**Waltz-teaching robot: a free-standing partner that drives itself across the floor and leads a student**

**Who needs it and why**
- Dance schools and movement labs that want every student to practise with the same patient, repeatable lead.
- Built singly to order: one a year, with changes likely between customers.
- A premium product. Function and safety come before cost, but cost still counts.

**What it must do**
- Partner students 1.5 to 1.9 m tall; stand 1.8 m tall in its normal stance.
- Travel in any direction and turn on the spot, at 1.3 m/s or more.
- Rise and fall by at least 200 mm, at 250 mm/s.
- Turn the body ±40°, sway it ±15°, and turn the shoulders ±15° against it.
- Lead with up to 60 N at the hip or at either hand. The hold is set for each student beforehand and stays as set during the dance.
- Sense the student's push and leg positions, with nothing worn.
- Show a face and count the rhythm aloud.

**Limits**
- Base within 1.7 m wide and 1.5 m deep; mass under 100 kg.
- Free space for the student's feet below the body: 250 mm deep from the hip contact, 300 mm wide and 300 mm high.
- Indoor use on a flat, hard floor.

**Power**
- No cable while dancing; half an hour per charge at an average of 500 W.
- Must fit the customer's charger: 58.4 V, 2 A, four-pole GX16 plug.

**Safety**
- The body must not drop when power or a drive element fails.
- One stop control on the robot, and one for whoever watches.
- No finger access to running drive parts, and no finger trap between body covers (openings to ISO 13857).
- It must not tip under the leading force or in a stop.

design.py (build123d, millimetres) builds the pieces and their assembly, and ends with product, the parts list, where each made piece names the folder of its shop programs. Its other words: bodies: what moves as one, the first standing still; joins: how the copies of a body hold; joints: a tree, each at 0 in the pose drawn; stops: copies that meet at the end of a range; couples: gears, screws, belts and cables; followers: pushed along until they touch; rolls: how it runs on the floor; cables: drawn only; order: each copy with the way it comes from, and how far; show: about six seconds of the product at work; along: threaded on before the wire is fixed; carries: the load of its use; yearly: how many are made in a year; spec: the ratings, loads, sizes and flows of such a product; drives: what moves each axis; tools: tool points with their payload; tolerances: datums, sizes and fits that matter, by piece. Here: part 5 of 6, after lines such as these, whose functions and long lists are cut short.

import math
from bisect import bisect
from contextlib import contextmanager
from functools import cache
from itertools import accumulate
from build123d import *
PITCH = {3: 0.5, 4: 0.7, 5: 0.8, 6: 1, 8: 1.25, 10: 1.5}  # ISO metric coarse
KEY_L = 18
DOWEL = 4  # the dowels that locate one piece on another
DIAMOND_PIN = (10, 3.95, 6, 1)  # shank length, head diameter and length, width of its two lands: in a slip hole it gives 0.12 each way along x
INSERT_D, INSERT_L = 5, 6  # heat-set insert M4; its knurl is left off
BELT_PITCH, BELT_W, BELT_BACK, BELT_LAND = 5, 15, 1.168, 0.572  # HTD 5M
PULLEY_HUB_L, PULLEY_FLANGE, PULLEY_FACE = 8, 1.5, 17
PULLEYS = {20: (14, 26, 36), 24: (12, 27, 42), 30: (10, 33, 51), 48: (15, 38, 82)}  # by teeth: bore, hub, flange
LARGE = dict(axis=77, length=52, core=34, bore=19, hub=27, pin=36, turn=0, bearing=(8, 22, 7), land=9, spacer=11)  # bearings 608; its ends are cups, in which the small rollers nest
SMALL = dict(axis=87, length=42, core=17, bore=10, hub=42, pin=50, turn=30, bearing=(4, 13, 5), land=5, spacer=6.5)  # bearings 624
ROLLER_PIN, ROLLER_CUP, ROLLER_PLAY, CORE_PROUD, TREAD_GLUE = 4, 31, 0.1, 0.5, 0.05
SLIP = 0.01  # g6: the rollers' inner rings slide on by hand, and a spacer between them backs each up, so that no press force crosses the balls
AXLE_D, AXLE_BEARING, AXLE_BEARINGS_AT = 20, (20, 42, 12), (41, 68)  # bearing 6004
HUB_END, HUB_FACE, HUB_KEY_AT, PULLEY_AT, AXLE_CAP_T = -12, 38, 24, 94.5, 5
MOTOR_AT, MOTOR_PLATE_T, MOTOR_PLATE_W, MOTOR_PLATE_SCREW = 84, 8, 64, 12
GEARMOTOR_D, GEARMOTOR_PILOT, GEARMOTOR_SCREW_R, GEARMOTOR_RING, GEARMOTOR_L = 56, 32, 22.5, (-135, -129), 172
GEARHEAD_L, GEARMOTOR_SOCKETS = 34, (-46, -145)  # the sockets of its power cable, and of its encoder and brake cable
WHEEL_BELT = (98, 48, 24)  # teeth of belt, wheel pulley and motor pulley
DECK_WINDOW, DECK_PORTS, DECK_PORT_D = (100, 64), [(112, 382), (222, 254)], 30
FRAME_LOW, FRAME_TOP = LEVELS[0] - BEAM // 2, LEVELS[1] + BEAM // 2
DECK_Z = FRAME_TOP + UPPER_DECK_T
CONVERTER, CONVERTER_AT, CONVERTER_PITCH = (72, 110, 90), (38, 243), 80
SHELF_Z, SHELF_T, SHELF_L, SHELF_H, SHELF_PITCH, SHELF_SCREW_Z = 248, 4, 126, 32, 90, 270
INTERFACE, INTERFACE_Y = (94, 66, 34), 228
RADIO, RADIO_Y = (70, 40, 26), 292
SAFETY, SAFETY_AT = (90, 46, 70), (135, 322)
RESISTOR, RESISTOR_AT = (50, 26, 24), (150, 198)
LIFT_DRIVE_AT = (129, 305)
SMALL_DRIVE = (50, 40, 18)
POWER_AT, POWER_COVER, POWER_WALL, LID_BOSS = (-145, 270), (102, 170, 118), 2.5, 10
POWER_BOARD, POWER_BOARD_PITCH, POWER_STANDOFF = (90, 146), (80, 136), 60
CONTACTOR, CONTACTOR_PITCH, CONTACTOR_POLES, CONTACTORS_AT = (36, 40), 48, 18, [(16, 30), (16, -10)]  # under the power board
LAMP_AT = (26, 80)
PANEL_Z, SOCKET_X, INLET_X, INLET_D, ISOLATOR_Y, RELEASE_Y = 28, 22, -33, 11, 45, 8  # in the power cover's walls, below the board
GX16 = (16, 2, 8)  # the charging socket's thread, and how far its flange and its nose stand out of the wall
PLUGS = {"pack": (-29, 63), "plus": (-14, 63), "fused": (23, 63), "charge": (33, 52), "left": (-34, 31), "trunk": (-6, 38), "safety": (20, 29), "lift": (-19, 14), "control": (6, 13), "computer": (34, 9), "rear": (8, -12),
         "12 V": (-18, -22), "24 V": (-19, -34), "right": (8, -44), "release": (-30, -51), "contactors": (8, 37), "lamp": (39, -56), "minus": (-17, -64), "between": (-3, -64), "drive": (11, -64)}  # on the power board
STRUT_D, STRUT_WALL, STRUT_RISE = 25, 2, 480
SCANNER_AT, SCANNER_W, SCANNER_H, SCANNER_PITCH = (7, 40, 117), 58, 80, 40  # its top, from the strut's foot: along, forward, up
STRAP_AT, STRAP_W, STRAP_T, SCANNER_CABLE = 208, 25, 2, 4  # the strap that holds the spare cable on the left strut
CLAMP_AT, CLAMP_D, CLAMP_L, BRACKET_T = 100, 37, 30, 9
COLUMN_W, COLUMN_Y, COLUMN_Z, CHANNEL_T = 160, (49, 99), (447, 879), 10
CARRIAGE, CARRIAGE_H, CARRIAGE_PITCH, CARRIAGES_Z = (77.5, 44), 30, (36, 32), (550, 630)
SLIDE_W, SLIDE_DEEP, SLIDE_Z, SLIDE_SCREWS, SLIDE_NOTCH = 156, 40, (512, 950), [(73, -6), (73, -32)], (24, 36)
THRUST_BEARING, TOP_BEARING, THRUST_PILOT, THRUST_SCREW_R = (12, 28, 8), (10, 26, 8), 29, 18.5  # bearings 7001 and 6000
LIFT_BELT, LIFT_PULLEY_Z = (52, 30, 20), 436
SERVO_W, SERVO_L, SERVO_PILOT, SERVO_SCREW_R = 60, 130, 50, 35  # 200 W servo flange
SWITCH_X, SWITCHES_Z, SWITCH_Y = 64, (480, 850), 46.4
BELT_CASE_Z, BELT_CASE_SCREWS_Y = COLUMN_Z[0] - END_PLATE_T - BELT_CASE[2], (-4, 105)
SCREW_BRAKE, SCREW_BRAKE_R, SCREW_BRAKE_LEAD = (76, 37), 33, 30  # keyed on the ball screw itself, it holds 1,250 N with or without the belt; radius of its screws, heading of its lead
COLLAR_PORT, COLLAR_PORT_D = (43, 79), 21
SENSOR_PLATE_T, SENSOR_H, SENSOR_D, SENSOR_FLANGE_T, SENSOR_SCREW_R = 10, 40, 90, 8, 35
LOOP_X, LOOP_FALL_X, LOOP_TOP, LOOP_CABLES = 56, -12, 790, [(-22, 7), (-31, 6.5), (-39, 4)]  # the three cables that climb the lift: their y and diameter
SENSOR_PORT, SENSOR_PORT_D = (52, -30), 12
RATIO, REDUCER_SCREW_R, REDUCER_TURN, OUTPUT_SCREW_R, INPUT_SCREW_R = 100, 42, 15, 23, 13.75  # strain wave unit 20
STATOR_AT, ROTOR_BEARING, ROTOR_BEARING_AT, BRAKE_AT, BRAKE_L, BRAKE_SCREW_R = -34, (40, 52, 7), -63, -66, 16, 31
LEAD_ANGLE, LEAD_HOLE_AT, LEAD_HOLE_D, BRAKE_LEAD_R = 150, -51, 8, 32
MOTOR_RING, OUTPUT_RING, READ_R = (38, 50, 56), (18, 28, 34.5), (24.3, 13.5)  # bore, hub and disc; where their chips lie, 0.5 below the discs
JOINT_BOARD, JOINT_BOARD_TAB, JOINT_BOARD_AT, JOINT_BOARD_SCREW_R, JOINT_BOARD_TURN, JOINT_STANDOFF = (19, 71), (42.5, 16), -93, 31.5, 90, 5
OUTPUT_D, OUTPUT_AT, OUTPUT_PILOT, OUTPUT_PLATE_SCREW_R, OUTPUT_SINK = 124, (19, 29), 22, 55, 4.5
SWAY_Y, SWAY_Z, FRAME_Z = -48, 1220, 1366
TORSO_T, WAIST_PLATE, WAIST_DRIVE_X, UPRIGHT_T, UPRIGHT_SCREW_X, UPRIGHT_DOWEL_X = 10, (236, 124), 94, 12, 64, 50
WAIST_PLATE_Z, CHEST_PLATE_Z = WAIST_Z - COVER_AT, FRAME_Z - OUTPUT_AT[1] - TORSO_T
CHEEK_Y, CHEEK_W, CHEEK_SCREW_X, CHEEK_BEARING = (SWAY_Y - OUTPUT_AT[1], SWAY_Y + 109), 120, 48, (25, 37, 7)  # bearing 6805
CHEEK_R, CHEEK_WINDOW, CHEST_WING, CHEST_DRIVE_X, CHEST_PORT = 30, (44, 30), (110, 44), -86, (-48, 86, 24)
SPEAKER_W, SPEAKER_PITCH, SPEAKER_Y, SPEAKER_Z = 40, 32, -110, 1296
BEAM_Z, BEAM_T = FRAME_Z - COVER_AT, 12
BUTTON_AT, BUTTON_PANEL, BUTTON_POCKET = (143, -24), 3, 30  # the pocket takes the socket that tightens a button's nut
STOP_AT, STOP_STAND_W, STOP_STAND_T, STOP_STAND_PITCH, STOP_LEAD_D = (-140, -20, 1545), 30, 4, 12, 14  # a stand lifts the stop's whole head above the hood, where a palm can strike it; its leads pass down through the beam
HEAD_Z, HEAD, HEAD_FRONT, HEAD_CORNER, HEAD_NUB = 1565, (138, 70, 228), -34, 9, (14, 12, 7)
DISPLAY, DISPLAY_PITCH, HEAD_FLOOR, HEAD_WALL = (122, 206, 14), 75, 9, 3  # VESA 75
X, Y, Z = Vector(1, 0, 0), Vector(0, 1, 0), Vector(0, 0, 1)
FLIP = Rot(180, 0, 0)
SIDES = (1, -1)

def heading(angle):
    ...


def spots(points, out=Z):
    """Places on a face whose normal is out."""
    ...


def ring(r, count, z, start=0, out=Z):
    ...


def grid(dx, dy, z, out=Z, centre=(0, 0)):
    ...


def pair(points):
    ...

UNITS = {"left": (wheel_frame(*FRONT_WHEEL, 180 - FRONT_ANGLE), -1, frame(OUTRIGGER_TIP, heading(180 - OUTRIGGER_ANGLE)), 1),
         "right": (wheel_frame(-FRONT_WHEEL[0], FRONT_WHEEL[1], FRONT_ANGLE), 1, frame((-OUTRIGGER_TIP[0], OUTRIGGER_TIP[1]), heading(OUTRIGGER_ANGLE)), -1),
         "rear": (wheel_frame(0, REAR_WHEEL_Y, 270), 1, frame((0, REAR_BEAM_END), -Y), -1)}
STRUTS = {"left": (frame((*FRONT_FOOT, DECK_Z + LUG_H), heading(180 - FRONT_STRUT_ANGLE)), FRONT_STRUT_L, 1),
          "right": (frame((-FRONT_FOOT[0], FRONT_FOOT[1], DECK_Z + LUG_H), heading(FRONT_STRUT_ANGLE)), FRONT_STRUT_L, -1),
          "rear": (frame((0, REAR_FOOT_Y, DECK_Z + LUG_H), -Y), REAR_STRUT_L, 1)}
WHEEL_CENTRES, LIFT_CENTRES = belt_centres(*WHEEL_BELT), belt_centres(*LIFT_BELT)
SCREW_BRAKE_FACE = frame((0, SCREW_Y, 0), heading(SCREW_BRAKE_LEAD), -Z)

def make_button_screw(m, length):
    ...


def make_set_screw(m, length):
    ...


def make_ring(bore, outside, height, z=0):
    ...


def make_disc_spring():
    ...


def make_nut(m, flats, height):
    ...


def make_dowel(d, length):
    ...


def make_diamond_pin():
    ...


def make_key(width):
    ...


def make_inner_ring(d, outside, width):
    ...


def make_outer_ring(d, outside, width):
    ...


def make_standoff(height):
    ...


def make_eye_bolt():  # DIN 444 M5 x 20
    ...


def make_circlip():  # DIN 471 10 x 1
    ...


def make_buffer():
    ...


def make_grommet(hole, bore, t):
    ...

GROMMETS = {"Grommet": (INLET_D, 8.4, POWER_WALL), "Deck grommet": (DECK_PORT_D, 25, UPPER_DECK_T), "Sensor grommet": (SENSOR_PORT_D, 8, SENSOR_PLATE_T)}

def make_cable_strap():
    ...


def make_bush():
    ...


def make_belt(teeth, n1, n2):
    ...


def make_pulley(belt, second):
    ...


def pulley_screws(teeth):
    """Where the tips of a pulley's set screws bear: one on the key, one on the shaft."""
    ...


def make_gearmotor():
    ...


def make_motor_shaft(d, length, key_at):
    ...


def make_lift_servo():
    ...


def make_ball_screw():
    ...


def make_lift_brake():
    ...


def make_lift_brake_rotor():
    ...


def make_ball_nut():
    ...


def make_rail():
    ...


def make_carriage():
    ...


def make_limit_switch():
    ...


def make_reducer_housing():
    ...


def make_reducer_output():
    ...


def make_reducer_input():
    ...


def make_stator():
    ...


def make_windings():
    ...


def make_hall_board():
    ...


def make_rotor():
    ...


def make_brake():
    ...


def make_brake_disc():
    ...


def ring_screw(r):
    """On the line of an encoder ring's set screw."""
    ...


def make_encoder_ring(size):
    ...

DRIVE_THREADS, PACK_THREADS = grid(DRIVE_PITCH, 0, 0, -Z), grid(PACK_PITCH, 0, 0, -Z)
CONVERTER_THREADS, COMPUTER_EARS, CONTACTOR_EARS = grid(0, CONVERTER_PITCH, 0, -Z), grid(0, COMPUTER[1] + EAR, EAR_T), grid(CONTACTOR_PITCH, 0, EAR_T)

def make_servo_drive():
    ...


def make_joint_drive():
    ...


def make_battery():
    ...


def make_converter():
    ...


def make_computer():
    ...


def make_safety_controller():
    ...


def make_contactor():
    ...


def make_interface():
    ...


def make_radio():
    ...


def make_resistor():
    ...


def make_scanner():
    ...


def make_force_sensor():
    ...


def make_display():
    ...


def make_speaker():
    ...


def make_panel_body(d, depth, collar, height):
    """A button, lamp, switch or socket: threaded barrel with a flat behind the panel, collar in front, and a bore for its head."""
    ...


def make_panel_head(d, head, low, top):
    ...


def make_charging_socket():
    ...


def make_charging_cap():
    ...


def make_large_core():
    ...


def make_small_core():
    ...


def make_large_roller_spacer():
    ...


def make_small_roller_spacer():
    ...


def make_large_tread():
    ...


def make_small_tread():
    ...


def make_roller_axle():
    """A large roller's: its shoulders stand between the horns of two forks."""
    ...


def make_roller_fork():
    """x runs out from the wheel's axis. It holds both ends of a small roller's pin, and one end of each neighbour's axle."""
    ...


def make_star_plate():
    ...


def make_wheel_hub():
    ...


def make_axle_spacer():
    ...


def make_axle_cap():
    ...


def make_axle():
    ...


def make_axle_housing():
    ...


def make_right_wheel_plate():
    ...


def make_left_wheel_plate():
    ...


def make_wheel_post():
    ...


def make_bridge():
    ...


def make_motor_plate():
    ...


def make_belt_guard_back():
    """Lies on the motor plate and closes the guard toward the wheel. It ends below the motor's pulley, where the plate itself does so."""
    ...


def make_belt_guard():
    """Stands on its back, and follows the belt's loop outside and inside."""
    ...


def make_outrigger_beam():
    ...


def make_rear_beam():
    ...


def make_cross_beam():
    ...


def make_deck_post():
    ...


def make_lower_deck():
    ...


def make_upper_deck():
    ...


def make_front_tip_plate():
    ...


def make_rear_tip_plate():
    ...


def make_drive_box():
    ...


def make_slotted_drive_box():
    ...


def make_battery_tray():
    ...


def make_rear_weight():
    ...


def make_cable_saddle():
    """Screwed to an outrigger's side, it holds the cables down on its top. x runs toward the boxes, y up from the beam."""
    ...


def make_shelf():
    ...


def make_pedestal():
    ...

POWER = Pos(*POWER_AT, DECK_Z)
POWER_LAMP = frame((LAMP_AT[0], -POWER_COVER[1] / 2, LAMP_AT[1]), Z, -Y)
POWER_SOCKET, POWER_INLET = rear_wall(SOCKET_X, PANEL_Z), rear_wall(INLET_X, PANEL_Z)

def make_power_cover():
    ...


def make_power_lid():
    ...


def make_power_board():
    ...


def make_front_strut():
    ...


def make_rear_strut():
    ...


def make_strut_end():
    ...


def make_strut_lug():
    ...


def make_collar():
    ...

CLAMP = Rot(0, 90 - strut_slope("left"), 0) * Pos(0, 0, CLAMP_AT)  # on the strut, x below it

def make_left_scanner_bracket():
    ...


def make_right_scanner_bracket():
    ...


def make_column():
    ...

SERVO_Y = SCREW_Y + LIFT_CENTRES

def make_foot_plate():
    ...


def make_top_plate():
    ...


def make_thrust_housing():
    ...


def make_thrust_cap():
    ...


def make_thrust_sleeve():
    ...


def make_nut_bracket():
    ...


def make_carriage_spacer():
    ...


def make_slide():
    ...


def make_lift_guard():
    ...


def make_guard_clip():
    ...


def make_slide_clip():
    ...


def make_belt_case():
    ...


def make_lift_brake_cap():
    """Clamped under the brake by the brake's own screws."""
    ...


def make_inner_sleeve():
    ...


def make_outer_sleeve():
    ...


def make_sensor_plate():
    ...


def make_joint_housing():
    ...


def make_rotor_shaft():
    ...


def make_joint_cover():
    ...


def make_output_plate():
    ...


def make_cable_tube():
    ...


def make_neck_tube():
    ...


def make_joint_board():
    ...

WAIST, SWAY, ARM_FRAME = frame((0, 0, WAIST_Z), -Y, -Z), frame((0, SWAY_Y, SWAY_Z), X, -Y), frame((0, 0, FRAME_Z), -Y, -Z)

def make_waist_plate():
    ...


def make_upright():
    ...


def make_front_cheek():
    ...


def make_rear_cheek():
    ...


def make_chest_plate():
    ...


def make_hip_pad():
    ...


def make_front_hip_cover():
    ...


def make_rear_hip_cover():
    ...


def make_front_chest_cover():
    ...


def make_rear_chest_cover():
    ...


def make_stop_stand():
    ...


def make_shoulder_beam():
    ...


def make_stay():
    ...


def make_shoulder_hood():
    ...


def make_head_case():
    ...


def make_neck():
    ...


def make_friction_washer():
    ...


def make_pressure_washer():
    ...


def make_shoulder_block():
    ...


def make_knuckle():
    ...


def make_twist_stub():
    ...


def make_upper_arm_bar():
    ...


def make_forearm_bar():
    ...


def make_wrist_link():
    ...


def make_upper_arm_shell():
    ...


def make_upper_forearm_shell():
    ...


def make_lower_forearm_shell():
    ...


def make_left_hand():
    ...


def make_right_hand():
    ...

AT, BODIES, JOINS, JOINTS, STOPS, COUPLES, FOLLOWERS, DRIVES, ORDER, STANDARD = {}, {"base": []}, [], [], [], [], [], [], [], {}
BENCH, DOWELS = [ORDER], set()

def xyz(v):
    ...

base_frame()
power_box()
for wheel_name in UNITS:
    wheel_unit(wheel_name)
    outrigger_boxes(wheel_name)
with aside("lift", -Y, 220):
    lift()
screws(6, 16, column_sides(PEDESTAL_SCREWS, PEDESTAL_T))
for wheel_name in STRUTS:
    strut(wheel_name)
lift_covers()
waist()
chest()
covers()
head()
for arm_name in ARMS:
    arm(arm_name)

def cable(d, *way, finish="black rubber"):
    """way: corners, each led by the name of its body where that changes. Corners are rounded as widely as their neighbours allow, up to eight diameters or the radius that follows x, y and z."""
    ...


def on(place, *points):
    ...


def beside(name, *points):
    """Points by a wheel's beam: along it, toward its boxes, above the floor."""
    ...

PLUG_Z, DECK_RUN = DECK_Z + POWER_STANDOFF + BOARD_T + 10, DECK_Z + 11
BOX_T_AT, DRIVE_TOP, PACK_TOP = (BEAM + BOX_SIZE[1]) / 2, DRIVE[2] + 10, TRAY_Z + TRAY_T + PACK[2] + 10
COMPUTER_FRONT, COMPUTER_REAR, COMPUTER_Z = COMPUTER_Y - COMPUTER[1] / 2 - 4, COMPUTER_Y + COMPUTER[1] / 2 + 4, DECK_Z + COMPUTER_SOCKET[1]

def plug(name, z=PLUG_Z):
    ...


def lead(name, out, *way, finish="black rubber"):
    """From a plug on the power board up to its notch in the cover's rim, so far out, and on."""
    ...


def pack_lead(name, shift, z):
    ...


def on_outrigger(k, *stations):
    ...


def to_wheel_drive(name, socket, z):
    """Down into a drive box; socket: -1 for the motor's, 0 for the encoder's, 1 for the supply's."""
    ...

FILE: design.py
def power_box_leads():
    """Under the board lie isolator, contactors, key switch and charging socket; their leads rise past its ends."""
    end, lugs, over, poles = POWER_BOARD[1] / 2 + 5.5, POWER_STANDOFF + 15, POWER_STANDOFF + 36, CONTACTOR[1] + 3
    (x, first), (_, second), half = *CONTACTORS_AT, CONTACTOR_POLES / 2 + 4

    def to_stud(name, *way):
        (px, py), side = PLUGS[name], math.copysign(1, PLUGS[name][1])
        cable(5, *on(POWER, *way, (px, side * end, way[-1][2]), (px, side * end, lugs), (px, py - 2 * side, lugs)), finish="red rubber")

    def to_plug(d, name, past, *way):
        y = math.copysign(end, PLUGS[name][1])
        cable(d, *on(POWER, *way, (past, y, way[-1][2]), (past, y, over), (*PLUGS[name], over)), plug(name))

    to_stud("pack", (INLET_X, ISOLATOR_Y + 6, PANEL_Z + 7))
    to_stud("plus", (INLET_X + 10, ISOLATOR_Y + 9, PANEL_Z))
    to_stud("fused", (x, first + half, poles))
    cable(5, *on(POWER, (x, first - half, poles), (x, second + half, poles)), finish="red rubber")
    to_stud("between", (x - 4, second + CONTACTOR_POLES / 2, poles), (PLUGS["between"][0], second, poles))
    to_stud("drive", (x, second - half, poles))
    to_plug(4, "contactors", 9, (x - 13, first + 13, 30))
    cable(3, *on(POWER, (x - 12, first - 13.4, 30), (x - 12, second + 13.4, 30)))
    to_plug(4, "release", -30, (-30, RELEASE_Y - 6.5, PANEL_Z))
    to_plug(4, "charge", 33, (SOCKET_X, POWER_COVER[1] / 2 - 16, PANEL_Z), (SOCKET_X, 52, PANEL_Z), (33, 52, 53))
    cable(3, *on(POWER * POWER_LAMP, (0, 0, -24), (0, 0, -48)), *on(POWER, (LAMP_AT[0] + 6, -37, 104), (*PLUGS["lamp"], 104)), plug("lamp"))


def base_cables():
    lift_top, (dx, dy), (hx, hy), (sx, sy) = DECK_Z + DRIVE_TOP, LIFT_DRIVE_AT, DECK_PORTS[1], DECK_PORTS[0]
    # Battery: minus, the link between the packs, plus to the isolator.
    lead("minus", 40, *pack_lead("right", -6, 235)[::-1])
    cable(5, *pack_lead("right", 6, 204), (-200, 152, 204), (200, 152, 204), *pack_lead("left", 6, 204)[::-1])
    inlet = on(POWER * POWER_INLET, (0, 0, 60), (0, 0, -POWER_COVER[1] / 2 + ISOLATOR_Y + 9))
    cable(5, *pack_lead("left", -6, 222), (250, 200, 232), (196, 385, DECK_RUN), (40, 452, DECK_RUN), (-110, 452, 215), *inlet, finish="red rubber")
    # Power board to the drives, the converters, the computer and the safety controller.
    lead("right", 60, *beside("right", (400, -16, 225), (345, 6, FRAME_TOP + 5), *on_outrigger(0, 220), (170, 14, 200)), *to_wheel_drive("right", 1, 200))
    lead("left", 72, (20, 432, 216), (172, 392, 216), (212, 250, 216), *beside("left", (390, -10, 206), *on_outrigger(0, 335, 220), (170, 14, 200)), *to_wheel_drive("left", 1, 200))
    lead("rear", 62, (-236, 400, 270), (-120, 490, 205), *to_wheel_drive("rear", 1, 205))
    for name, (x, y), row, (i, j) in zip(("24 V", "12 V"), pair([CONVERTER_AT]), (346, 334), ((4, -4), (-3, 3))):
        z = FRAME_LOW + CONVERTER[2] - 24 + (row - 340) * 0.7
        lead(name, hx + POWER_AT[0] - POWER_COVER[0] / 2 - i, (i - hx, hy + j, DECK_RUN + 10), (i - hx, hy + j, z), (-120, row, z), (x, row, z), (x, y + CONVERTER[1] / 2 + 10, z))
    lead("lift", 58, (dx - 20, 412, 320), (dx, dy + 34, 320), (dx, dy + 34, lift_top))
    lead("computer", 22, (-70, 377, COMPUTER_Z), (-56, 350, COMPUTER_Z), (-56, COMPUTER_REAR, COMPUTER_Z))
    sockets = (SAFETY_AT[1] + SAFETY[1] / 2 + 4, FRAME_LOW + SAFETY[2] / 2)
    lead("safety", 44, (sx - 4, 396, 270), (sx - 4, sy, 215), (sx - 4, sy, sockets[1]), (sx - 4, *sockets))
    cable(4, (0, RADIO_Y + RADIO[1] / 2 + 4, 266), (0, 366, 266), (sx + 6, 366, 250), (sx + 6, sy - 3, 215), (sx + 6, sy - 3, sockets[1]), (sx + 6, *sockets))
    top = SHELF_Z + SHELF_T + INTERFACE[2] + 4
    cable(4, (16, INTERFACE_Y, top), (16, INTERFACE_Y, top + 22), (46, 164, top + 10), (46, 164, COMPUTER_Z), (46, COMPUTER_FRONT, COMPUTER_Z))
    # Lift drive to the screw's brake, its servo, limit switches and braking resistor.
    tail, bend = on(Pos(0, 0, BELT_CASE_Z) * SCREW_BRAKE_FACE, *[(r, 0, 26) for r in (SCREW_BRAKE[0] / 2, 154)])
    cable(4, (dx + 4, dy - 34, lift_top), (dx + 4, dy - 34, bend[2]), bend, tail)
    socket, tail, (gx, gy) = COLUMN_Z[0] + SERVO_L - 30, SWITCH_Y + 26, COLLAR_PORT
    for d, s in zip((8, 6), SIDES):
        cable(d, (dx + 10 * s, dy, lift_top), (dx + 10 * s, dy, 400), (7 * s, 200, socket), (7 * s, SERVO_Y + SERVO_W / 2 + 12, socket))
    cable(3, (dx - 14, dy - 34, lift_top), (dx - 14, dy - 34, 420), (SWITCH_X, 215, 505), (SWITCH_X, 140, SWITCHES_Z[0]), (SWITCH_X, tail, SWITCHES_Z[0]))
    cable(3, (dx - 6, dy - 34, lift_top), (dx - 6, dy - 34, 430), (50, 190, 600), (gx, gy, 650), (gx, gy, 790), (SWITCH_X, 90, 815), (SWITCH_X, 90, SWITCHES_Z[1]), (SWITCH_X, tail, SWITCHES_Z[1]))
    cable(4, (dx + 14, dy - 34, lift_top), (dx + 14, dy - 34, 275), (RESISTOR_AT[0], 238, 275), (RESISTOR_AT[0], 238, 205), (RESISTOR_AT[0], RESISTOR_AT[1] + RESISTOR[1] / 2 + 4, 205))


def wheel_cables():
    """The encoder's cable takes one turn round its gearmotor."""
    r, (power, encoder) = GEARMOTOR_D / 2 + 4, (MOTOR_AT + z for z in GEARMOTOR_SOCKETS)
    under, over = WHEEL_CENTRES - r - 3, WHEEL_CENTRES + r
    for name, (at, hand, _, _) in UNITS.items():
        v, clear = (-hand, 52) if name == "rear" else (hand, 84)
        turn = [(v * 6.5, under, encoder), (v * r, under, encoder + 12), (v * r, over, encoder + 32), (-v * r, over, encoder + 52), (-v * r, under, encoder + 72)]
        cable(6, *on(at, *turn, (v * (clear + 10), under, power - 14), (v * (clear + 10), 116, 150)), *to_wheel_drive(name, 0, 224))
        cable(8, *on(at, (v * 6.5, under, power), (v * clear, under - 4, power), (v * clear, 100, 150)), *to_wheel_drive(name, -1, 200))


def scanner_cables():
    """The left one's spare length is strapped in a loop to its strut."""
    x, y, z = SCANNER_AT
    strapped = on(CLAMP, *[(0, (STRUT_D + SCANNER_CABLE) / 2, STRAP_AT - CLAMP_AT + s) for s in (-50, 42)])
    loops = {"left": [(70, 38, 91), *strapped, (204, 18, 134), (168, 22, 100), (124, 28, 88), (84, 36, 40)], "right": [(72, 40, 91), (72, 40, 58), (48, 40, 42), (60, 40, 14)]}
    for name, s in zip(loops, SIDES):
        loop = on(STRUTS[name][0], *[(a, s * b, c) for a, b, c in [(x + SCANNER_W / 2, y, z - 26), *loops[name], (84, y, 0)]])
        cable(SCANNER_CABLE, *loop, *beside(name, (90, -7, 203), *on_outrigger(1, 150, 300), (350, -26, 198)), (s * 246, 200, 198), (s * 200, 168, 198), (s * 90, 162, 200), (s * 60, 162, COMPUTER_Z),
              (s * 60, COMPUTER_FRONT, COMPUTER_Z), finish="grey rubber")


def lift_loop(k):
    """Under the column, up inside the lift guard to its clip, then a hanging loop to the clip on the slide."""
    y, low = LOOP_CABLES[k][0], COLUMN_Z[0] - 46 - 10 * k
    return [(-LOOP_X, 140, low), (-LOOP_X, y, low, 30), (-LOOP_X, y, LOOP_TOP), (LOOP_FALL_X, y, LOOP_TOP), "slide", (LOOP_FALL_X, y, SLIDE_Z[0]), (LOOP_X, y, SLIDE_Z[0])]


def module_leads(at, body, *reach):
    """By a joint module: the ends of the leads of its motor, its board and its brake, outward."""
    radial = lambda r, z: tuple(heading(LEAD_ANGLE) * r + Z * z)
    starts = ([(31.8, LEAD_HOLE_AT)], [(JOINT_BOARD_TAB[0], JOINT_BOARD_AT - 2.2)], [(BRAKE_LEAD_R, BRAKE_AT - BRAKE_L), (BRAKE_LEAD_R, BRAKE_AT - BRAKE_L - 7.2)])
    return [[body, *on(at, *[radial(*p) for p in start], radial(r, start[-1][1]))] for start, r in zip(starts, reach)]


def torso_cables():
    sockets, x, half = WAIST_PLATE_Z + TORSO_T + SMALL_DRIVE[2] + 4, WAIST_DRIVE_X, 3.6
    under, beam, (px, py) = CHEST_PLATE_Z - SMALL_DRIVE[2] - 4, BEAM_Z + BEAM_T, CHEST_PORT[:2]
    # The trunk's two cables climb the lift and pass the waist's and the sway's tubes side by side; each runs on from drive to drive.
    for k, (name, s) in enumerate(zip(("control", "trunk"), SIDES)):
        (y, d), top, u = LOOP_CABLES[k], 361 - 10 * k, s * half * 0.7
        lead(name, 26, (plug(name)[0], POWER_AT[1] + POWER_COVER[1] / 2 + 26, top + 10), (-LOOP_X, 290, top + 22), *lift_loop(k), (LOOP_X, y, LOOP_TOP), (s * half, y, 860), (s * half, y, 905 + 6 * k),
             (s * half, -3, 946), (s * half, 0, 990), "hip", (s * half, 0, sockets, 21), (s * (x - 18), 0, sockets))
        cable(d, "hip", (s * (x - 18), s * 15, sockets - 2), (0, s * 15, sockets - 8), (s * (18 - x), s * 15, sockets - 2))
        cable(d, "hip", (-s * (x + 6), 16, sockets), (-s * (x + 6), 16, 1198), (-s * 62, 84, 1204), (-u, 92, SWAY_Z - u, 21), "chest", (-u, -101, SWAY_Z - u, 21), (-62 - u, -100, 1268 - u),
              (CHEST_DRIVE_X - 2 * u, -70, 1272 - u), (CHEST_DRIVE_X - 2 * u, -14, 1276), (CHEST_DRIVE_X - 2 * u, -14, under))
    top = SHELF_Z + SHELF_T + INTERFACE[2] + 4
    cable(LOOP_CABLES[2][1], (-16, INTERFACE_Y, top), (-16, INTERFACE_Y, 360), *lift_loop(2), (LOOP_X, LOOP_CABLES[2][0], 880), (*SENSOR_PORT, 925), (*SENSOR_PORT, 978), (*tuple(Vector(SENSOR_PORT).normalized() * SENSOR_D / 2)[:2], 978))
    motor, board, brake = module_leads(WAIST, "hip", 112, 78, 92)
    cable(6, *motor, (-40, 92, 1168), (x - 30, 84, 1178), (x + 12, 40, 1194), (x + 12, 0, 1194), (x + 12, 0, sockets))
    cable(4, *board, (-34, 68, 1154), (x - 34, 68, 1156), (x - 12, 40, 1182), (x - 12, 6, 1182), (x - 12, 6, sockets))
    cable(2, *brake, (-40, 78, 1160), (x - 30, 76, 1166), (x - 4, 36, 1184), (x - 4, 6, 1184), (x - 4, 6, sockets), finish="red rubber")
    motor, board, brake = module_leads(SWAY, "hip", 72, 64, 56)
    cable(6, *motor, (-x + 2, -10, 1222), (-x + 2, -10, sockets))
    cable(4, *board, (-x + 10, 44, 1225), (-x + 10, 6, 1200), (-x + 10, 6, sockets))
    cable(2, *brake, (-x + 16, 38, 1222), (-x + 16, 8, 1196), (-x + 16, 8, sockets), finish="red rubber")
    # In the chest: on through the neck, and up through the cover to the arm frame.
    cable(5, "chest", (CHEST_DRIVE_X + 18, 3, under + 1), (-1.7, 0, under + 1, 20), (-1.7, 0, DISPLAY_SOCKET))
    cable(3, "chest", (2.8, 0, DISPLAY_SOCKET), (2.8, 0, SPEAKER_Z), (2.8, SPEAKER_Y + 20, SPEAKER_Z))
    bx, by, bz = STOP_AT
    leads = module_leads(ARM_FRAME, "shoulders", 90, 108, 98) + [["shoulders", (bx - 3, by, bz - 30), (bx - 3, by, beam - 54), (-120, 50, beam - 50)]]
    for d, way, (i, j), k in zip((6, 4, 2, 4), leads, ((4, -5), (-1, 6), (0.5, 1), (-6, -1)), (12, -3, 4, -11)):
        cable(d, *way, "chest", (px + i, py + j, 1378), (px + i, py + j, under + 20), (CHEST_DRIVE_X + k, 72, under - 20), (CHEST_DRIVE_X + k, 16, under - 22), (CHEST_DRIVE_X + k, 16, under))
    cable(3, "shoulders", (bx + 3, by, bz - 30), (bx + 3, by, beam - 44), (-40, -54, beam - 18), (40, -54, beam - 18), (*BUTTON_AT, beam - 44), (*BUTTON_AT, beam - 26))


DISPLAY_SOCKET = HEAD_Z + HEAD_FLOOR + DISPLAY[1] / 2 - 55
power_box_leads()
base_cables()
wheel_cables()
scanner_cables()
torso_cables()

# ---------------------------------------------------------------- The list of pieces
AL, STRONG, SHEET, BLACK, BRIGHT, NYLON = "aluminium 6061-T6", "aluminium 7075-T6", "aluminium 5052-H32", "black anodised", "aluminium", "#1b1b1d plastic"


def made(material, finish, names):
    return {name: {"folder": name.lower().replace(" ", "_"), "material": material, "finish": finish} for name in names.split(", ")}


def bought(what, **parts):
    """parts: by name, with _ for a space: (material, finish, grams) and, if it has any, its threads."""
    return {name.replace("_", " "): {"bought": what, **dict(zip(("material", "finish", "grams", "threads"), part))} for name, part in parts.items()}


def threads(places, d, depth, male=False, pitch=None):
    return [{"male": male, "d": d, "pitch": pitch or PITCH[d], "from": xyz(p.position), "to": xyz((p * Pos(0, 0, -depth)).position)} for p in places]


def panel_unit(name, what, d, finish, head_finish, grams, nose=()):
    parts = {name: ("pa6", finish, grams, [*threads([Location()], d, 12, True, 1), *nose]), f"{name} nut": ("brass", "nickel", d * d / 100, threads([FLIP], d, 3, pitch=1))}
    return bought(what, **parts, **({f"{name} head": ("pa6", head_finish, d * d / 100)} if head_finish else {}))


def pulley_unit(teeth, grams):
    bore, hub, _ = PULLEYS[teeth]
    seats = [(spots([way * r + Z * (PULLEY_HUB_L / 2)], -way), hub / 2 - r) for way, r in pulley_screws(teeth)]
    return bought(f"toothed pulley HTD 5M-15, {teeth} teeth, bored {bore} with keyway", **{f"Pulley {teeth}T": ("aluminium 6061", BRIGHT, grams, [t for p, depth in seats for t in threads(p, 4, depth)])})


def socket_thread(male):
    d, flange, nose = GX16
    return threads([Pos(0, 0, nose)], d, nose - flange - 1, male, 1)


def ring_thread(size):
    return threads(ring_screw(size[1] / 2), 3, (size[1] - size[0]) / 2)


def rings(name, what, *grams):
    extra = [{"material": "bearing steel", "finish": "bright steel", "grams": g} for g in grams] or [{}, {}]
    return {f"{name} {which} ring": {"bought": what, **more} for which, more in zip(("inner", "outer"), extra)}


STEEL, CASE = ("steel", "bright steel"), ("aluminium case with electronics", "#202124 paint")
PIECES = {
    **made(AL, BRIGHT, "Star plate, Wheel hub, Axle housing, Right wheel plate, Left wheel plate, Bridge, Motor plate, Foot plate, Belt case, Lift brake cap, Top plate, Thrust housing, Thrust cap, Nut bracket, Carriage spacer, Sensor plate, "
                       "Joint housing, Rotor shaft, Joint cover, Output plate, Cable tube, Neck tube, Waist plate, Upright, Front cheek, Rear cheek, Chest plate"),
    **made(AL, BLACK, "Wheel post, Lower deck, Upper deck, Front tip plate, Rear tip plate, Pedestal, Front strut, Rear strut, Strut end, Strut lug, Collar, Neck"),
    **made(STRONG, BRIGHT, "Shoulder beam, Roller fork"),
    **made(STRONG, BLACK, "Shoulder block, Knuckle, Twist stub, Upper arm bar, Forearm bar, Wrist link"),
    **made("aluminium 6063-T6", BLACK, "Outrigger beam, Rear beam, Cross beam, Deck post, Column, Slide"),
    **made(SHEET, BLACK, "Battery tray, Shelf, Lift guard, Stop stand"),
    **made(SHEET, "#b9b8b2 paint", "Drive box, Slotted drive box"),
    **made("steel C45", "blackened steel", "Axle, Axle spacer, Axle cap, Thrust sleeve, Rear weight"),
    **made("alloy steel 42CrMo4", "ground steel", "Roller axle"),
    **made("stainless steel 304", "stainless steel", "Stay"),
    **made("brass C260", "brass", "Friction washer, Pressure washer"),
    **made(AL, BRIGHT, "Large core, Small core, Large roller spacer, Small roller spacer"),
    **made("TPU", "#8c7a52 plastic", "Large tread, Small tread"),
    **made("foam", "black foam", "Hip pad"),
    **made("FR4", "green", "Power board, Joint board"),
    **made("PA12", NYLON, "Power cover, Left scanner bracket, Right scanner bracket, Cable saddle, Guard clip, Slide clip, Front hip cover, Rear hip cover, Front chest cover, Rear chest cover, Shoulder hood, Head case, "
                          "Upper arm shell, Upper forearm shell, Lower forearm shell, Left hand, Right hand, Power lid, Inner sleeve, Outer sleeve, Belt guard back, Belt guard"),
    **{name: {"bought": size, "finish": "black steel"} for name, size in STANDARD.items()},
    **{name: {"bought": size} for name, size in {"Nut M4": "ISO4032 M4", "Nut M5": "ISO4032 M5", "Set screw M3x5": "ISO4026 M3x5", "Set screw M4x5": "ISO4026 M4x5",
                                                 "Insert M4": "INSERT M4x6", "Insert M3": "INSERT M3x4"}.items()},
    **rings("Axle bearing", "BEARING 6004"), **rings("Top bearing", "BEARING 6000"), **rings("Cheek bearing", "BEARING 6805"),
    **rings("Large roller bearing", "BEARING 608"), **rings("Small roller bearing", "BEARING 624"),
    **rings("Thrust bearing", "angular contact ball bearing 7001, 12 x 28 x 8, sealed", 7, 15), **rings("Rotor bearing", "thin section ball bearing 6808, 40 x 52 x 7, sealed", 12, 21),
    **{f"Key {b}x{b}": {"bought": f"parallel key DIN 6885 A {b} x {b} x {KEY_L}", "material": "steel", "finish": "bright steel"} for b in (3, 4, 5, 6)},
    "Washer M8": {"bought": "heavy washer DIN 7349 M8, 8.4 x 21 x 4", "material": "steel", "finish": "black steel"},
    "Disc spring": {"bought": "conical spring washer DIN 6796 M10, 10.5 x 23 x 2.5, 22 kN when flat", "material": "spring steel", "finish": "black steel"},
    **{f"Dowel {d}x{length}": {"bought": f"hardened dowel pin {d} m6 x {length}, steel, ISO 8734", "material": "hardened steel", "finish": "ground steel"} for d, length in sorted(DOWELS)},
    "Diamond pin": {"bought": "hardened diamond locating pin, shank {} m6 x {}, head {} x {}, lands {} wide".format(DOWEL, *DIAMOND_PIN), "material": "hardened steel", "finish": "ground steel"},
    "Roller pin": {"bought": f"hardened and ground straight pin {ROLLER_PIN} g6 x {SMALL['pin']}", "material": "hardened steel", "finish": "ground steel"},
    **{name: {"bought": f"open cable grommet, hole {hole}, bore {bore}, wall {t}", "material": "rubber", "finish": "black rubber"} for name, (hole, bore, t) in GROMMETS.items()},
    **bought("self-locking bearing nut M12 x 1, 19 across flats, 7 high", Lock_nut_M12x1=("steel", "black steel", 11, threads([FLIP], 12, 7, pitch=1))),
    **bought("T-slot nut for profile, slot 6, M6, steel", Slot_nut=("mild steel", "zinc steel", 6, threads([Pos(0, 0, 0.9)], 6, 5.9))),
    **{f"Standoff M3x{h}": {"bought": f"hexagon standoff M3 x {h}, male and female", "material": "brass", "finish": "nickel", "threads": threads([Location()], 3, 6, True) + threads([Pos(0, 0, h)], 3, min(6, h - 1))}
       for h in (JOINT_STANDOFF, POWER_STANDOFF)},
    **bought("swing bolt DIN 444 M5 x 20", Eye_bolt=("steel", "zinc steel", 6, threads([Pos(0, 0, -8)], 5, 12, True))),
    "Cable strap": {"bought": f"hook-and-loop cable strap, {STRAP_W} wide", "material": "fabric", "finish": "black fabric", "grams": 2},
    "Circlip 10": {"bought": "external circlip DIN 471 10 x 1", "material": "spring steel", "finish": "black steel", "flexible": True},
    **bought("rubber buffer 15 x 15 with M4 stud", Buffer=("rubber", "black rubber", 6, threads([Location()], 4, 10, True))),
    **bought("flanged plain bush 18 x 20 x 12", Bush=("acetal", "grey plastic", 1)),
    **bought("spring-applied brake 2 N m, 24 V, bore 10, 76 x 37, flange", Lift_brake=("steel", "black steel", 764), Lift_brake_rotor=("steel with friction lining", "grey steel", 53)),
    **pulley_unit(20, 42), **pulley_unit(24, 59), **pulley_unit(30, 105), **pulley_unit(48, 250),
    **{name: {"bought": f"timing belt HTD 5M, 15 wide, endless, {size[0] * BELT_PITCH} long", "material": "rubber", "finish": "black rubber", "grams": size[0] / 4, "flexible": True}
       for name, size in (("Wheel belt", WHEEL_BELT), ("Lift belt", LIFT_BELT))},
    **bought("planetary gearmotor 56 mm, brushless servo 48 V 200 W 3000 rpm, 10 to 1, with encoder and spring brake 0.6 N m",
             Gearmotor=("steel", "#1d1c20 paint", 1900, threads(ring(GEARMOTOR_SCREW_R, 4, 0, 45), 5, 10)), Gearmotor_ring=("aluminium", BRIGHT, 5), Gearmotor_shaft=(*STEEL, 50)),
    **bought("servo motor 60 mm, 48 V 200 W 3000 rpm, with absolute encoder and spring brake 1.3 N m",
             Lift_servo=("steel", "black paint", 1450, threads(ring(SERVO_SCREW_R, 4, 0, 45), 5, 8)), Lift_servo_shaft=(*STEEL, 60)),
    **bought("ball screw and nut 16 x 10, thread 406 long, 10.8 kN",
             Ball_screw=(*STEEL, 640, threads([Pos(0, 0, -22)], 12, 14, True, 1)), Ball_nut=("bearing steel", "grey steel", 241)),
    **bought("profile rail 20, 420 long", Rail=("bearing steel", "ground steel", 930)),
    **bought("profile rail carriage 20, with wipers, 17.8 kN", Carriage=("bearing steel", "ground steel", 300, threads(grid(*CARRIAGE_PITCH, CARRIAGE_H), 5, 6))),
    **bought("inductive proximity switch M5, range 1.5, 24 V, NC", Limit_switch=("stainless steel", "stainless steel", 4, threads([Location()], 5, 22, True, 0.5)),
             Limit_switch_nut=("brass", "nickel", 0.4, threads([FLIP], 5, 2.5, pitch=0.5))),
    **bought("strain wave reducer, hollow unit 20, 100 to 1, 40 N m, bore 21", Reducer=("alloy steel", "grey steel", 938),
             Reducer_output=(*STEEL, 276, threads(ring(OUTPUT_SCREW_R, 8, OUTPUT_AT[0], REDUCER_TURN), 4, 6)),
             Reducer_input=(*STEEL, 120, threads(ring(INPUT_SCREW_R, 6, -31.5, REDUCER_TURN, -Z), 3, 4.5))),
    **bought("frameless torque motor 70 x 10, bore 40, 48 V, 0.75 N m, Hall sensors", Stator=("laminated silicon steel", "steel", 89), Stator_windings=("copper, potted", "copper", 103),
             Hall_board=("glass-epoxy board", "green", 3), Rotor=("steel ring with neodymium magnets", "nickel", 72)),
    **bought("slim spring-applied brake 0.8 N m, 24 V 6 W, hollow, bore 40", Brake=("steel", "black steel", 220), Brake_disc=("steel with friction lining", "grey steel", 25)),
    **bought("magnetic nonius disc 56, 64 pole pairs of 1.28, on a steel hub, bore 38", Motor_encoder_ring=("steel with ferrite rubber", "black steel", 45, ring_thread(MOTOR_RING))),
    **bought("magnetic nonius disc 34.5, 32 pole pairs of 1.5, on a steel hub, bore 18", Output_encoder_ring=("steel with ferrite rubber", "black steel", 20, ring_thread(OUTPUT_RING))),
    **bought("six-axis force and torque sensor, 1000 N, 120 N m, bore 22, 24 V", Force_sensor=("aluminium", "grey paint", 950, threads(ring(SENSOR_SCREW_R, 4, 0, 45, -Z), 6, 9))),
    **bought("servo drive 48 V, 10 A, 20 A peak, field bus, safe torque off, ready contact, separately fed brake output with release input", Servo_drive=(*CASE, 380, threads(DRIVE_THREADS, 4, 8))),
    **bought("compact servo drive 48 V, 5 A, 10 A peak, field bus, safe torque off, ready contact, separately fed brake output, two BiSS encoder inputs", Joint_drive=(*CASE, 70)),
    **bought("LiFePO4 battery pack 24 V 10 Ah, 40 A, with protection board and thermistor", Battery=("cells in ABS case", "#18181a plastic", 2900, threads(PACK_THREADS, 4, 8))),
    **bought("DC converter 48 V to 24 V, 150 W", Converter_24_V=(CASE[0], "#b9b8b2 paint", 700, threads(CONVERTER_THREADS, 4, 8))),
    **bought("DC converter 48 V to 12 V, 100 W", Converter_12_V=(CASE[0], "#b9b8b2 paint", 650, threads(CONVERTER_THREADS, 4, 8))),
    **bought("real-time computer 12 V 35 W, with fan, field bus and wireless link", Computer=(*CASE, 1100)),
    **bought("safety controller 24 V 3 W, PL e: two-channel stop inputs with cross-fault detection, monitored start, feedback input, four enabling inputs, six timed outputs of 2 A",
             Safety_controller=(*CASE, 320, threads(DRIVE_THREADS, 4, 8))),
    **bought("sealed DC contactor 72 V 100 A, magnetic blow-out, mirror contact, coil 24 V 4 W", Contactor=("pa6", "black plastic", 130)),
    **bought("force sensor interface 24 V 3 W", Force_sensor_interface=(CASE[0], "#9a9a98 paint", 220)),
    **bought("radio stop receiver 24 V, two channels, with the watcher's hand transmitter", Radio_stop_receiver=(*CASE, 90)),
    **bought("braking resistor 10 ohm 50 W", Braking_resistor=("aluminium", "black paint", 60)),
    **bought("laser scanner 12 V 8 W, 270 degrees", Laser_scanner=("PC case with optics", "#26262b plastic", 260, threads(grid(SCANNER_PITCH, 0, 0), 4, 8))),
    **bought("display 8 inch with computer and audio amplifier, 24 V 12 W, VESA 75", Display=("glass and ABS", "#2c2e34 plastic", 520, threads(grid(DISPLAY_PITCH, DISPLAY_PITCH, -DISPLAY[2], -Z), 4, 8))),
    **bought("full-range loudspeaker 40 x 40, 8 ohm, 3 W", Speaker=("steel", "black paint", 35)),
    **panel_unit("Emergency stop", "mushroom emergency stop switch, M16 bush, two break contacts", 16, "black plastic", "red plastic", 10),
    **panel_unit("Start button", "start switch, M16 bush, green cap, one make contact", 16, "black plastic", "green plastic", 12),
    **panel_unit("Power lamp", "red LED pilot light 48 V, M12 bush", 12, "nickel", "red plastic", 12),
    **panel_unit("Isolator", "battery isolator switch 22 mm, 60 V 50 A", 22, "black plastic", "black plastic", 50),
    **panel_unit("Brake release", "key switch, M16 bush, two changeover contacts, 3 A", 16, "nickel", "nickel", 20),
    **panel_unit("Charging socket", "circular panel socket GX16, 4 pins, 5 A", GX16[0], "nickel", None, 14, socket_thread(True)),
    **bought("metal cap for GX16 that bridges poles 3 and 4", Charging_cap=("brass", "nickel", 12, socket_thread(False))),
}

if __name__ == "__main__":
    assembly = Compound(children=[
        *[p * make_lower_deck() for p in AT["Lower deck"]],  # Lower deck
        *[p * make_outrigger_beam() for p in AT["Outrigger beam"]],  # Outrigger beam
        *[p * make_rear_beam() for p in AT["Rear beam"]],  # Rear beam
        *[p * make_cross_beam() for p in AT["Cross beam"]],  # Cross beam
        *[p * make_deck_post() for p in AT["Deck post"]],  # Deck post
        *[p * make_converter() for p in AT["Converter 24 V"]],  # Converter 24 V
        *[p * make_converter() for p in AT["Converter 12 V"]],  # Converter 12 V
        *[p * make_safety_controller() for p in AT["Safety controller"]],  # Safety controller
        *[p * make_upper_deck() for p in AT["Upper deck"]],  # Upper deck
        *[p * make_pedestal() for p in AT["Pedestal"]],  # Pedestal
        *[p * make_computer() for p in AT["Computer"]],  # Computer
        *[p * make_shelf() for p in AT["Shelf"]],  # Shelf
        *[p * make_interface() for p in AT["Force sensor interface"]],  # Force sensor interface
        *[p * make_radio() for p in AT["Radio stop receiver"]],  # Radio stop receiver
        *[p * make_servo_drive() for p in AT["Servo drive"]],  # Servo drive
        *[p * make_grommet(*GROMMETS["Deck grommet"]) for p in AT["Deck grommet"]],  # Deck grommet
        *[p * make_resistor() for p in AT["Braking resistor"]],  # Braking resistor
        *[p * make_contactor() for p in AT["Contactor"]],  # Contactor
        *[p * make_standoff(POWER_STANDOFF) for p in AT["Standoff M3x60"]],  # Standoff M3x60
        *[p * make_power_board() for p in AT["Power board"]],  # Power board
        *[p * make_power_cover() for p in AT["Power cover"]],  # Power cover
        *[p * make_power_lid() for p in AT["Power lid"]],  # Power lid
        *[p * make_grommet(*GROMMETS["Grommet"]) for p in AT["Grommet"]],  # Grommet
        *[p * make_panel_body(12, 24, 16, 2) for p in AT["Power lamp"]],  # Power lamp
        *[p * make_panel_head(12, 13, 2, 8) for p in AT["Power lamp head"]],  # Power lamp head
        *[p * make_nut(12, 15, 3) for p in AT["Power lamp nut"]],  # Power lamp nut
        *[p * make_charging_socket() for p in AT["Charging socket"]],  # Charging socket
        *[p * make_charging_cap() for p in AT["Charging cap"]],  # Charging cap
        *[p * make_nut(16, 19, 3) for p in AT["Charging socket nut"]],  # Charging socket nut
        *[p * make_panel_body(22, 30, 30, 4) for p in AT["Isolator"]],  # Isolator
        *[p * make_panel_head(22, 26, 8, 20) for p in AT["Isolator head"]],  # Isolator head
        *[p * make_nut(22, 26, 3) for p in AT["Isolator nut"]],  # Isolator nut
        *[p * make_panel_body(16, 26, 19, 5) for p in AT["Brake release"]],  # Brake release
        *[p * make_panel_head(16, 14, 5, 8) for p in AT["Brake release head"]],  # Brake release head
        *[p * make_nut(16, 19, 3) for p in AT["Brake release nut"]],  # Brake release nut
        *[p * make_front_tip_plate() for p in AT["Front tip plate"]],  # Front tip plate
        *[p * make_axle() for p in AT["Axle"]],  # Axle
        *[p * make_inner_ring(*AXLE_BEARING) for p in AT["Axle bearing inner ring"]],  # Axle bearing inner ring
        *[p * make_outer_ring(*AXLE_BEARING) for p in AT["Axle bearing outer ring"]],  # Axle bearing outer ring
        *[p * make_axle_housing() for p in AT["Axle housing"]],  # Axle housing
        *[p * make_left_wheel_plate() for p in AT["Left wheel plate"]],  # Left wheel plate
        *[p * make_wheel_post() for p in AT["Wheel post"]],  # Wheel post
        *[p * make_bridge() for p in AT["Bridge"]],  # Bridge
        *[p * make_axle_spacer() for p in AT["Axle spacer"]],  # Axle spacer
        *[p * make_star_plate() for p in AT["Star plate"]],  # Star plate
        *[p * make_roller_fork() for p in AT["Roller fork"]],  # Roller fork
        *[p * make_inner_ring(*LARGE["bearing"]) for p in AT["Large roller bearing inner ring"]],  # Large roller bearing inner ring
        *[p * make_outer_ring(*LARGE["bearing"]) for p in AT["Large roller bearing outer ring"]],  # Large roller bearing outer ring
        *[p * make_inner_ring(*SMALL["bearing"]) for p in AT["Small roller bearing inner ring"]],  # Small roller bearing inner ring
        *[p * make_outer_ring(*SMALL["bearing"]) for p in AT["Small roller bearing outer ring"]],  # Small roller bearing outer ring
        *[p * make_large_roller_spacer() for p in AT["Large roller spacer"]],  # Large roller spacer
        *[p * make_small_roller_spacer() for p in AT["Small roller spacer"]],  # Small roller spacer
        *[p * make_roller_axle() for p in AT["Roller axle"]],  # Roller axle
        *[p * make_dowel(ROLLER_PIN - SLIP, SMALL["pin"]) for p in AT["Roller pin"]],  # Roller pin
        *[p * make_large_core() for p in AT["Large core"]],  # Large core
        *[p * make_large_tread() for p in AT["Large tread"]],  # Large tread
        *[p * make_small_core() for p in AT["Small core"]],  # Small core
        *[p * make_small_tread() for p in AT["Small tread"]],  # Small tread

        *[p * make_wheel_hub() for p in AT["Wheel hub"]],  # Wheel hub
        *[p * make_axle_cap() for p in AT["Axle cap"]],  # Axle cap
        *[p * make_motor_plate() for p in AT["Motor plate"]],  # Motor plate
        *[p * make_gearmotor() for p in AT["Gearmotor"]],  # Gearmotor
        *[p * make_ring(GEARMOTOR_D - 2, GEARMOTOR_D + 1, GEARMOTOR_RING[1] - GEARMOTOR_RING[0], GEARMOTOR_RING[0]) for p in AT["Gearmotor ring"]],  # Gearmotor ring
        *[p * make_motor_shaft(12, 38, PULLEY_AT - MOTOR_AT + KEY_L / 2 + 1) for p in AT["Gearmotor shaft"]],  # Gearmotor shaft
        *[p * make_pulley(WHEEL_BELT, 1) for p in AT["Pulley 24T"]],  # Pulley 24T
        *[p * make_set_screw(4, 5) for p in AT["Set screw M4x5"]],  # Set screw M4x5
        *[p * make_pulley(WHEEL_BELT, 0) for p in AT["Pulley 48T"]],  # Pulley 48T
        *[p * make_belt(*WHEEL_BELT) for p in AT["Wheel belt"]],  # Wheel belt
        *[p * make_belt_guard_back() for p in AT["Belt guard back"]],  # Belt guard back
        *[p * make_belt_guard() for p in AT["Belt guard"]],  # Belt guard
        *[p * make_strut_lug() for p in AT["Strut lug"]],  # Strut lug
        *[p * make_drive_box() for p in AT["Drive box"]],  # Drive box
        *[p * make_battery_tray() for p in AT["Battery tray"]],  # Battery tray
        *[p * make_battery() for p in AT["Battery"]],  # Battery
        *[p * make_cable_saddle() for p in AT["Cable saddle"]],  # Cable saddle
        *[p * make_rear_weight() for p in AT["Rear weight"]],  # Rear weight
        *[p * make_right_wheel_plate() for p in AT["Right wheel plate"]],  # Right wheel plate
        *[p * make_slotted_drive_box() for p in AT["Slotted drive box"]],  # Slotted drive box
        *[p * make_rear_tip_plate() for p in AT["Rear tip plate"]],  # Rear tip plate
        *[p * make_column() for p in AT["Column"]],  # Column
        *[p * make_rail() for p in AT["Rail"]],  # Rail
        *[p * make_carriage() for p in AT["Carriage"]],  # Carriage
        *[p * make_limit_switch() for p in AT["Limit switch"]],  # Limit switch
        *[p * make_nut(5, 7, 2.5) for p in AT["Limit switch nut"]],  # Limit switch nut
        *[p * make_foot_plate() for p in AT["Foot plate"]],  # Foot plate
        *[p * make_buffer() for p in AT["Buffer"]],  # Buffer
        *[p * make_ball_screw() for p in AT["Ball screw"]],  # Ball screw
        *[p * make_ball_nut() for p in AT["Ball nut"]],  # Ball nut
        *[p * make_thrust_cap() for p in AT["Thrust cap"]],  # Thrust cap
        *[p * make_inner_ring(*THRUST_BEARING) for p in AT["Thrust bearing inner ring"]],  # Thrust bearing inner ring
        *[p * make_outer_ring(*THRUST_BEARING) for p in AT["Thrust bearing outer ring"]],  # Thrust bearing outer ring
        *[p * make_thrust_housing() for p in AT["Thrust housing"]],  # Thrust housing
        *[p * make_thrust_sleeve() for p in AT["Thrust sleeve"]],  # Thrust sleeve
        *[p * make_nut(12, 19, 7) for p in AT["Lock nut M12x1"]],  # Lock nut M12x1
        *[p * make_nut_bracket() for p in AT["Nut bracket"]],  # Nut bracket
        *[p * make_top_plate() for p in AT["Top plate"]],  # Top plate
        *[p * make_inner_ring(*TOP_BEARING) for p in AT["Top bearing inner ring"]],  # Top bearing inner ring
        *[p * make_outer_ring(*TOP_BEARING) for p in AT["Top bearing outer ring"]],  # Top bearing outer ring
        *[p * make_circlip() for p in AT["Circlip 10"]],  # Circlip 10
        *[p * make_lift_servo() for p in AT["Lift servo"]],  # Lift servo
        *[p * make_motor_shaft(14, 32, COLUMN_Z[0] - LIFT_PULLEY_Z + KEY_L / 2) for p in AT["Lift servo shaft"]],  # Lift servo shaft
        *[p * make_pulley(LIFT_BELT, 0) for p in AT["Pulley 30T"]],  # Pulley 30T
        *[p * make_pulley(LIFT_BELT, 1) for p in AT["Pulley 20T"]],  # Pulley 20T
        *[p * make_belt(*LIFT_BELT) for p in AT["Lift belt"]],  # Lift belt
        *[p * make_belt_case() for p in AT["Belt case"]],  # Belt case
        *[p * make_lift_brake() for p in AT["Lift brake"]],  # Lift brake
        *[p * make_lift_brake_rotor() for p in AT["Lift brake rotor"]],  # Lift brake rotor
        *[p * make_lift_brake_cap() for p in AT["Lift brake cap"]],  # Lift brake cap
        *[p * make_carriage_spacer() for p in AT["Carriage spacer"]],  # Carriage spacer
        *[p * make_slide() for p in AT["Slide"]],  # Slide
        *[p * make_collar() for p in AT["Collar"]],  # Collar
        *[p * make_front_strut() for p in AT["Front strut"]],  # Front strut
        *[p * make_left_scanner_bracket() for p in AT["Left scanner bracket"]],  # Left scanner bracket
        *[p * make_strut_end() for p in AT["Strut end"]],  # Strut end
        *[p * make_scanner() for p in AT["Laser scanner"]],  # Laser scanner
        *[p * make_cable_strap() for p in AT["Cable strap"]],  # Cable strap
        *[p * make_right_scanner_bracket() for p in AT["Right scanner bracket"]],  # Right scanner bracket
        *[p * make_rear_strut() for p in AT["Rear strut"]],  # Rear strut
        *[p * make_slide_clip() for p in AT["Slide clip"]],  # Slide clip
        *[p * make_lift_guard() for p in AT["Lift guard"]],  # Lift guard
        *[p * make_guard_clip() for p in AT["Guard clip"]],  # Guard clip
        *[p * make_inner_sleeve() for p in AT["Inner sleeve"]],  # Inner sleeve
        *[p * make_outer_sleeve() for p in AT["Outer sleeve"]],  # Outer sleeve
        *[p * make_joint_housing() for p in AT["Joint housing"]],  # Joint housing
        *[p * make_inner_ring(*ROTOR_BEARING) for p in AT["Rotor bearing inner ring"]],  # Rotor bearing inner ring
        *[p * make_outer_ring(*ROTOR_BEARING) for p in AT["Rotor bearing outer ring"]],  # Rotor bearing outer ring
        *[p * make_stator() for p in AT["Stator"]],  # Stator
        *[p * make_windings() for p in AT["Stator windings"]],  # Stator windings
        *[p * make_hall_board() for p in AT["Hall board"]],  # Hall board
        *[p * make_reducer_housing() for p in AT["Reducer"]],  # Reducer
        *[p * make_reducer_output() for p in AT["Reducer output"]],  # Reducer output
        *[p * make_reducer_input() for p in AT["Reducer input"]],  # Reducer input
        *[p * make_rotor_shaft() for p in AT["Rotor shaft"]],  # Rotor shaft
        *[p * make_rotor() for p in AT["Rotor"]],  # Rotor
        *[p * make_brake() for p in AT["Brake"]],  # Brake
        *[p * make_brake_disc() for p in AT["Brake disc"]],  # Brake disc
        *[p * make_encoder_ring(MOTOR_RING) for p in AT["Motor encoder ring"]],  # Motor encoder ring
        *[p * make_output_plate() for p in AT["Output plate"]],  # Output plate
        *[p * make_cable_tube() for p in AT["Cable tube"]],  # Cable tube
        *[p * make_encoder_ring(OUTPUT_RING) for p in AT["Output encoder ring"]],  # Output encoder ring
        *[p * make_set_screw(3, 5) for p in AT["Set screw M3x5"]],  # Set screw M3x5
        *[p * make_joint_cover() for p in AT["Joint cover"]],  # Joint cover
        *[p * make_bush() for p in AT["Bush"]],  # Bush
        *[p * make_standoff(JOINT_STANDOFF) for p in AT["Standoff M3x5"]],  # Standoff M3x5
        *[p * make_joint_board() for p in AT["Joint board"]],  # Joint board
        *[p * make_waist_plate() for p in AT["Waist plate"]],  # Waist plate
        *[p * make_upright() for p in AT["Upright"]],  # Upright
        *[p * make_joint_drive() for p in AT["Joint drive"]],  # Joint drive
        *[p * make_force_sensor() for p in AT["Force sensor"]],  # Force sensor
        *[p * make_sensor_plate() for p in AT["Sensor plate"]],  # Sensor plate
        *[p * make_grommet(*GROMMETS["Sensor grommet"]) for p in AT["Sensor grommet"]],  # Sensor grommet
        *[p * make_front_cheek() for p in AT["Front cheek"]],  # Front cheek
        *[p * make_rear_cheek() for p in AT["Rear cheek"]],  # Rear cheek
        *[p * make_inner_ring(*CHEEK_BEARING) for p in AT["Cheek bearing inner ring"]],  # Cheek bearing inner ring
        *[p * make_outer_ring(*CHEEK_BEARING) for p in AT["Cheek bearing outer ring"]],  # Cheek bearing outer ring
        *[p * make_neck_tube() for p in AT["Neck tube"]],  # Neck tube
        *[p * make_shoulder_beam() for p in AT["Shoulder beam"]],  # Shoulder beam
        *[p * make_chest_plate() for p in AT["Chest plate"]],  # Chest plate
        *[p * make_eye_bolt() for p in AT["Eye bolt"]],  # Eye bolt
        *[p * make_stay() for p in AT["Stay"]],  # Stay
        *[p * make_panel_body(16, 26, 22, 16) for p in AT["Start button"]],  # Start button
        *[p * make_panel_head(16, 18, 16, 28) for p in AT["Start button head"]],  # Start button head
        *[p * make_nut(16, 19, 3) for p in AT["Start button nut"]],  # Start button nut
        *[p * make_panel_body(16, 30, 20, 5) for p in AT["Emergency stop"]],  # Emergency stop
        *[p * make_panel_head(16, 30, 13, 27) for p in AT["Emergency stop head"]],  # Emergency stop head
        *[p * make_nut(16, 19, 3) for p in AT["Emergency stop nut"]],  # Emergency stop nut
        *[p * make_stop_stand() for p in AT["Stop stand"]],  # Stop stand
        *[p * make_front_hip_cover() for p in AT["Front hip cover"]],  # Front hip cover
        *[p * make_hip_pad() for p in AT["Hip pad"]],  # Hip pad
        *[p * make_rear_hip_cover() for p in AT["Rear hip cover"]],  # Rear hip cover
        *[p * make_front_chest_cover() for p in AT["Front chest cover"]],  # Front chest cover
        *[p * make_speaker() for p in AT["Speaker"]],  # Speaker
        *[p * make_rear_chest_cover() for p in AT["Rear chest cover"]],  # Rear chest cover
        *[p * make_head_case() for p in AT["Head case"]],  # Head case
        *[p * make_neck() for p in AT["Neck"]],  # Neck
        *[p * make_display() for p in AT["Display"]],  # Display
        *[p * make_shoulder_block() for p in AT["Shoulder block"]],  # Shoulder block
        *[p * make_friction_washer() for p in AT["Friction washer"]],  # Friction washer
        *[p * make_pressure_washer() for p in AT["Pressure washer"]],  # Pressure washer
        *[p * make_disc_spring() for p in AT["Disc spring"]],  # Disc spring
        *[p * make_knuckle() for p in AT["Knuckle"]],  # Knuckle
        *[p * make_forearm_bar() for p in AT["Forearm bar"]],  # Forearm bar
        *[p * make_wrist_link() for p in AT["Wrist link"]],  # Wrist link
        *[p * make_left_hand() for p in AT["Left hand"]],  # Left hand
        *[p * make_upper_arm_bar() for p in AT["Upper arm bar"]],  # Upper arm bar
        *[p * make_twist_stub() for p in AT["Twist stub"]],  # Twist stub
        *[p * make_upper_arm_shell() for p in AT["Upper arm shell"]],  # Upper arm shell
        *[p * make_upper_forearm_shell() for p in AT["Upper forearm shell"]],  # Upper forearm shell
        *[p * make_lower_forearm_shell() for p in AT["Lower forearm shell"]],  # Lower forearm shell
        *[p * make_shoulder_hood() for p in AT["Shoulder hood"]],  # Shoulder hood
        *[p * make_right_hand() for p in AT["Right hand"]],  # Right hand
        *[p * make_button_screw(4, 8) for p in AT["Button screw M4x8"]],  # Button screw M4x8
        *[p * make_button_screw(4, 10) for p in AT["Button screw M4x10"]],  # Button screw M4x10
        *[p * make_button_screw(4, 16) for p in AT["Button screw M4x16"]],  # Button screw M4x16
        *[p * make_button_screw(5, 20) for p in AT["Button screw M5x20"]],  # Button screw M5x20
        *[p * make_button_screw(6, 10) for p in AT["Button screw M6x10"]],  # Button screw M6x10
        *[p * make_button_screw(6, 16) for p in AT["Button screw M6x16"]],  # Button screw M6x16
        *[p * make_diamond_pin() for p in AT["Diamond pin"]],  # Diamond pin
        *[p * make_dowel(4, 12) for p in AT["Dowel 4x12"]],  # Dowel 4x12
        *[p * make_dowel(4, 16) for p in AT["Dowel 4x16"]],  # Dowel 4x16
        *[p * make_dowel(4, 20) for p in AT["Dowel 4x20"]],  # Dowel 4x20
        *[p * make_dowel(4, 24) for p in AT["Dowel 4x24"]],  # Dowel 4x24
        *[p * make_dowel(6, 10) for p in AT["Dowel 6x10"]],  # Dowel 6x10
        *[p * make_dowel(6, 16) for p in AT["Dowel 6x16"]],  # Dowel 6x16
        *[p * make_dowel(6, 30) for p in AT["Dowel 6x30"]],  # Dowel 6x30
        *[p * make_dowel(8, 20) for p in AT["Dowel 8x20"]],  # Dowel 8x20
        *[p * make_dowel(8, 26) for p in AT["Dowel 8x26"]],  # Dowel 8x26
        *[p * make_dowel(8, 30) for p in AT["Dowel 8x30"]],  # Dowel 8x30
        *[p * make_ring(3, 4, 4, -4) for p in AT["Insert M3"]],  # Insert M3
        *[p * make_ring(4, INSERT_D, INSERT_L, -INSERT_L) for p in AT["Insert M4"]],  # Insert M4
        *[p * make_key(3) for p in AT["Key 3x3"]],  # Key 3x3
        *[p * make_key(4) for p in AT["Key 4x4"]],  # Key 4x4
        *[p * make_key(5) for p in AT["Key 5x5"]],  # Key 5x5
        *[p * make_key(6) for p in AT["Key 6x6"]],  # Key 6x6
        *[p * make_nut(4, 7, 3.2) for p in AT["Nut M4"]],  # Nut M4
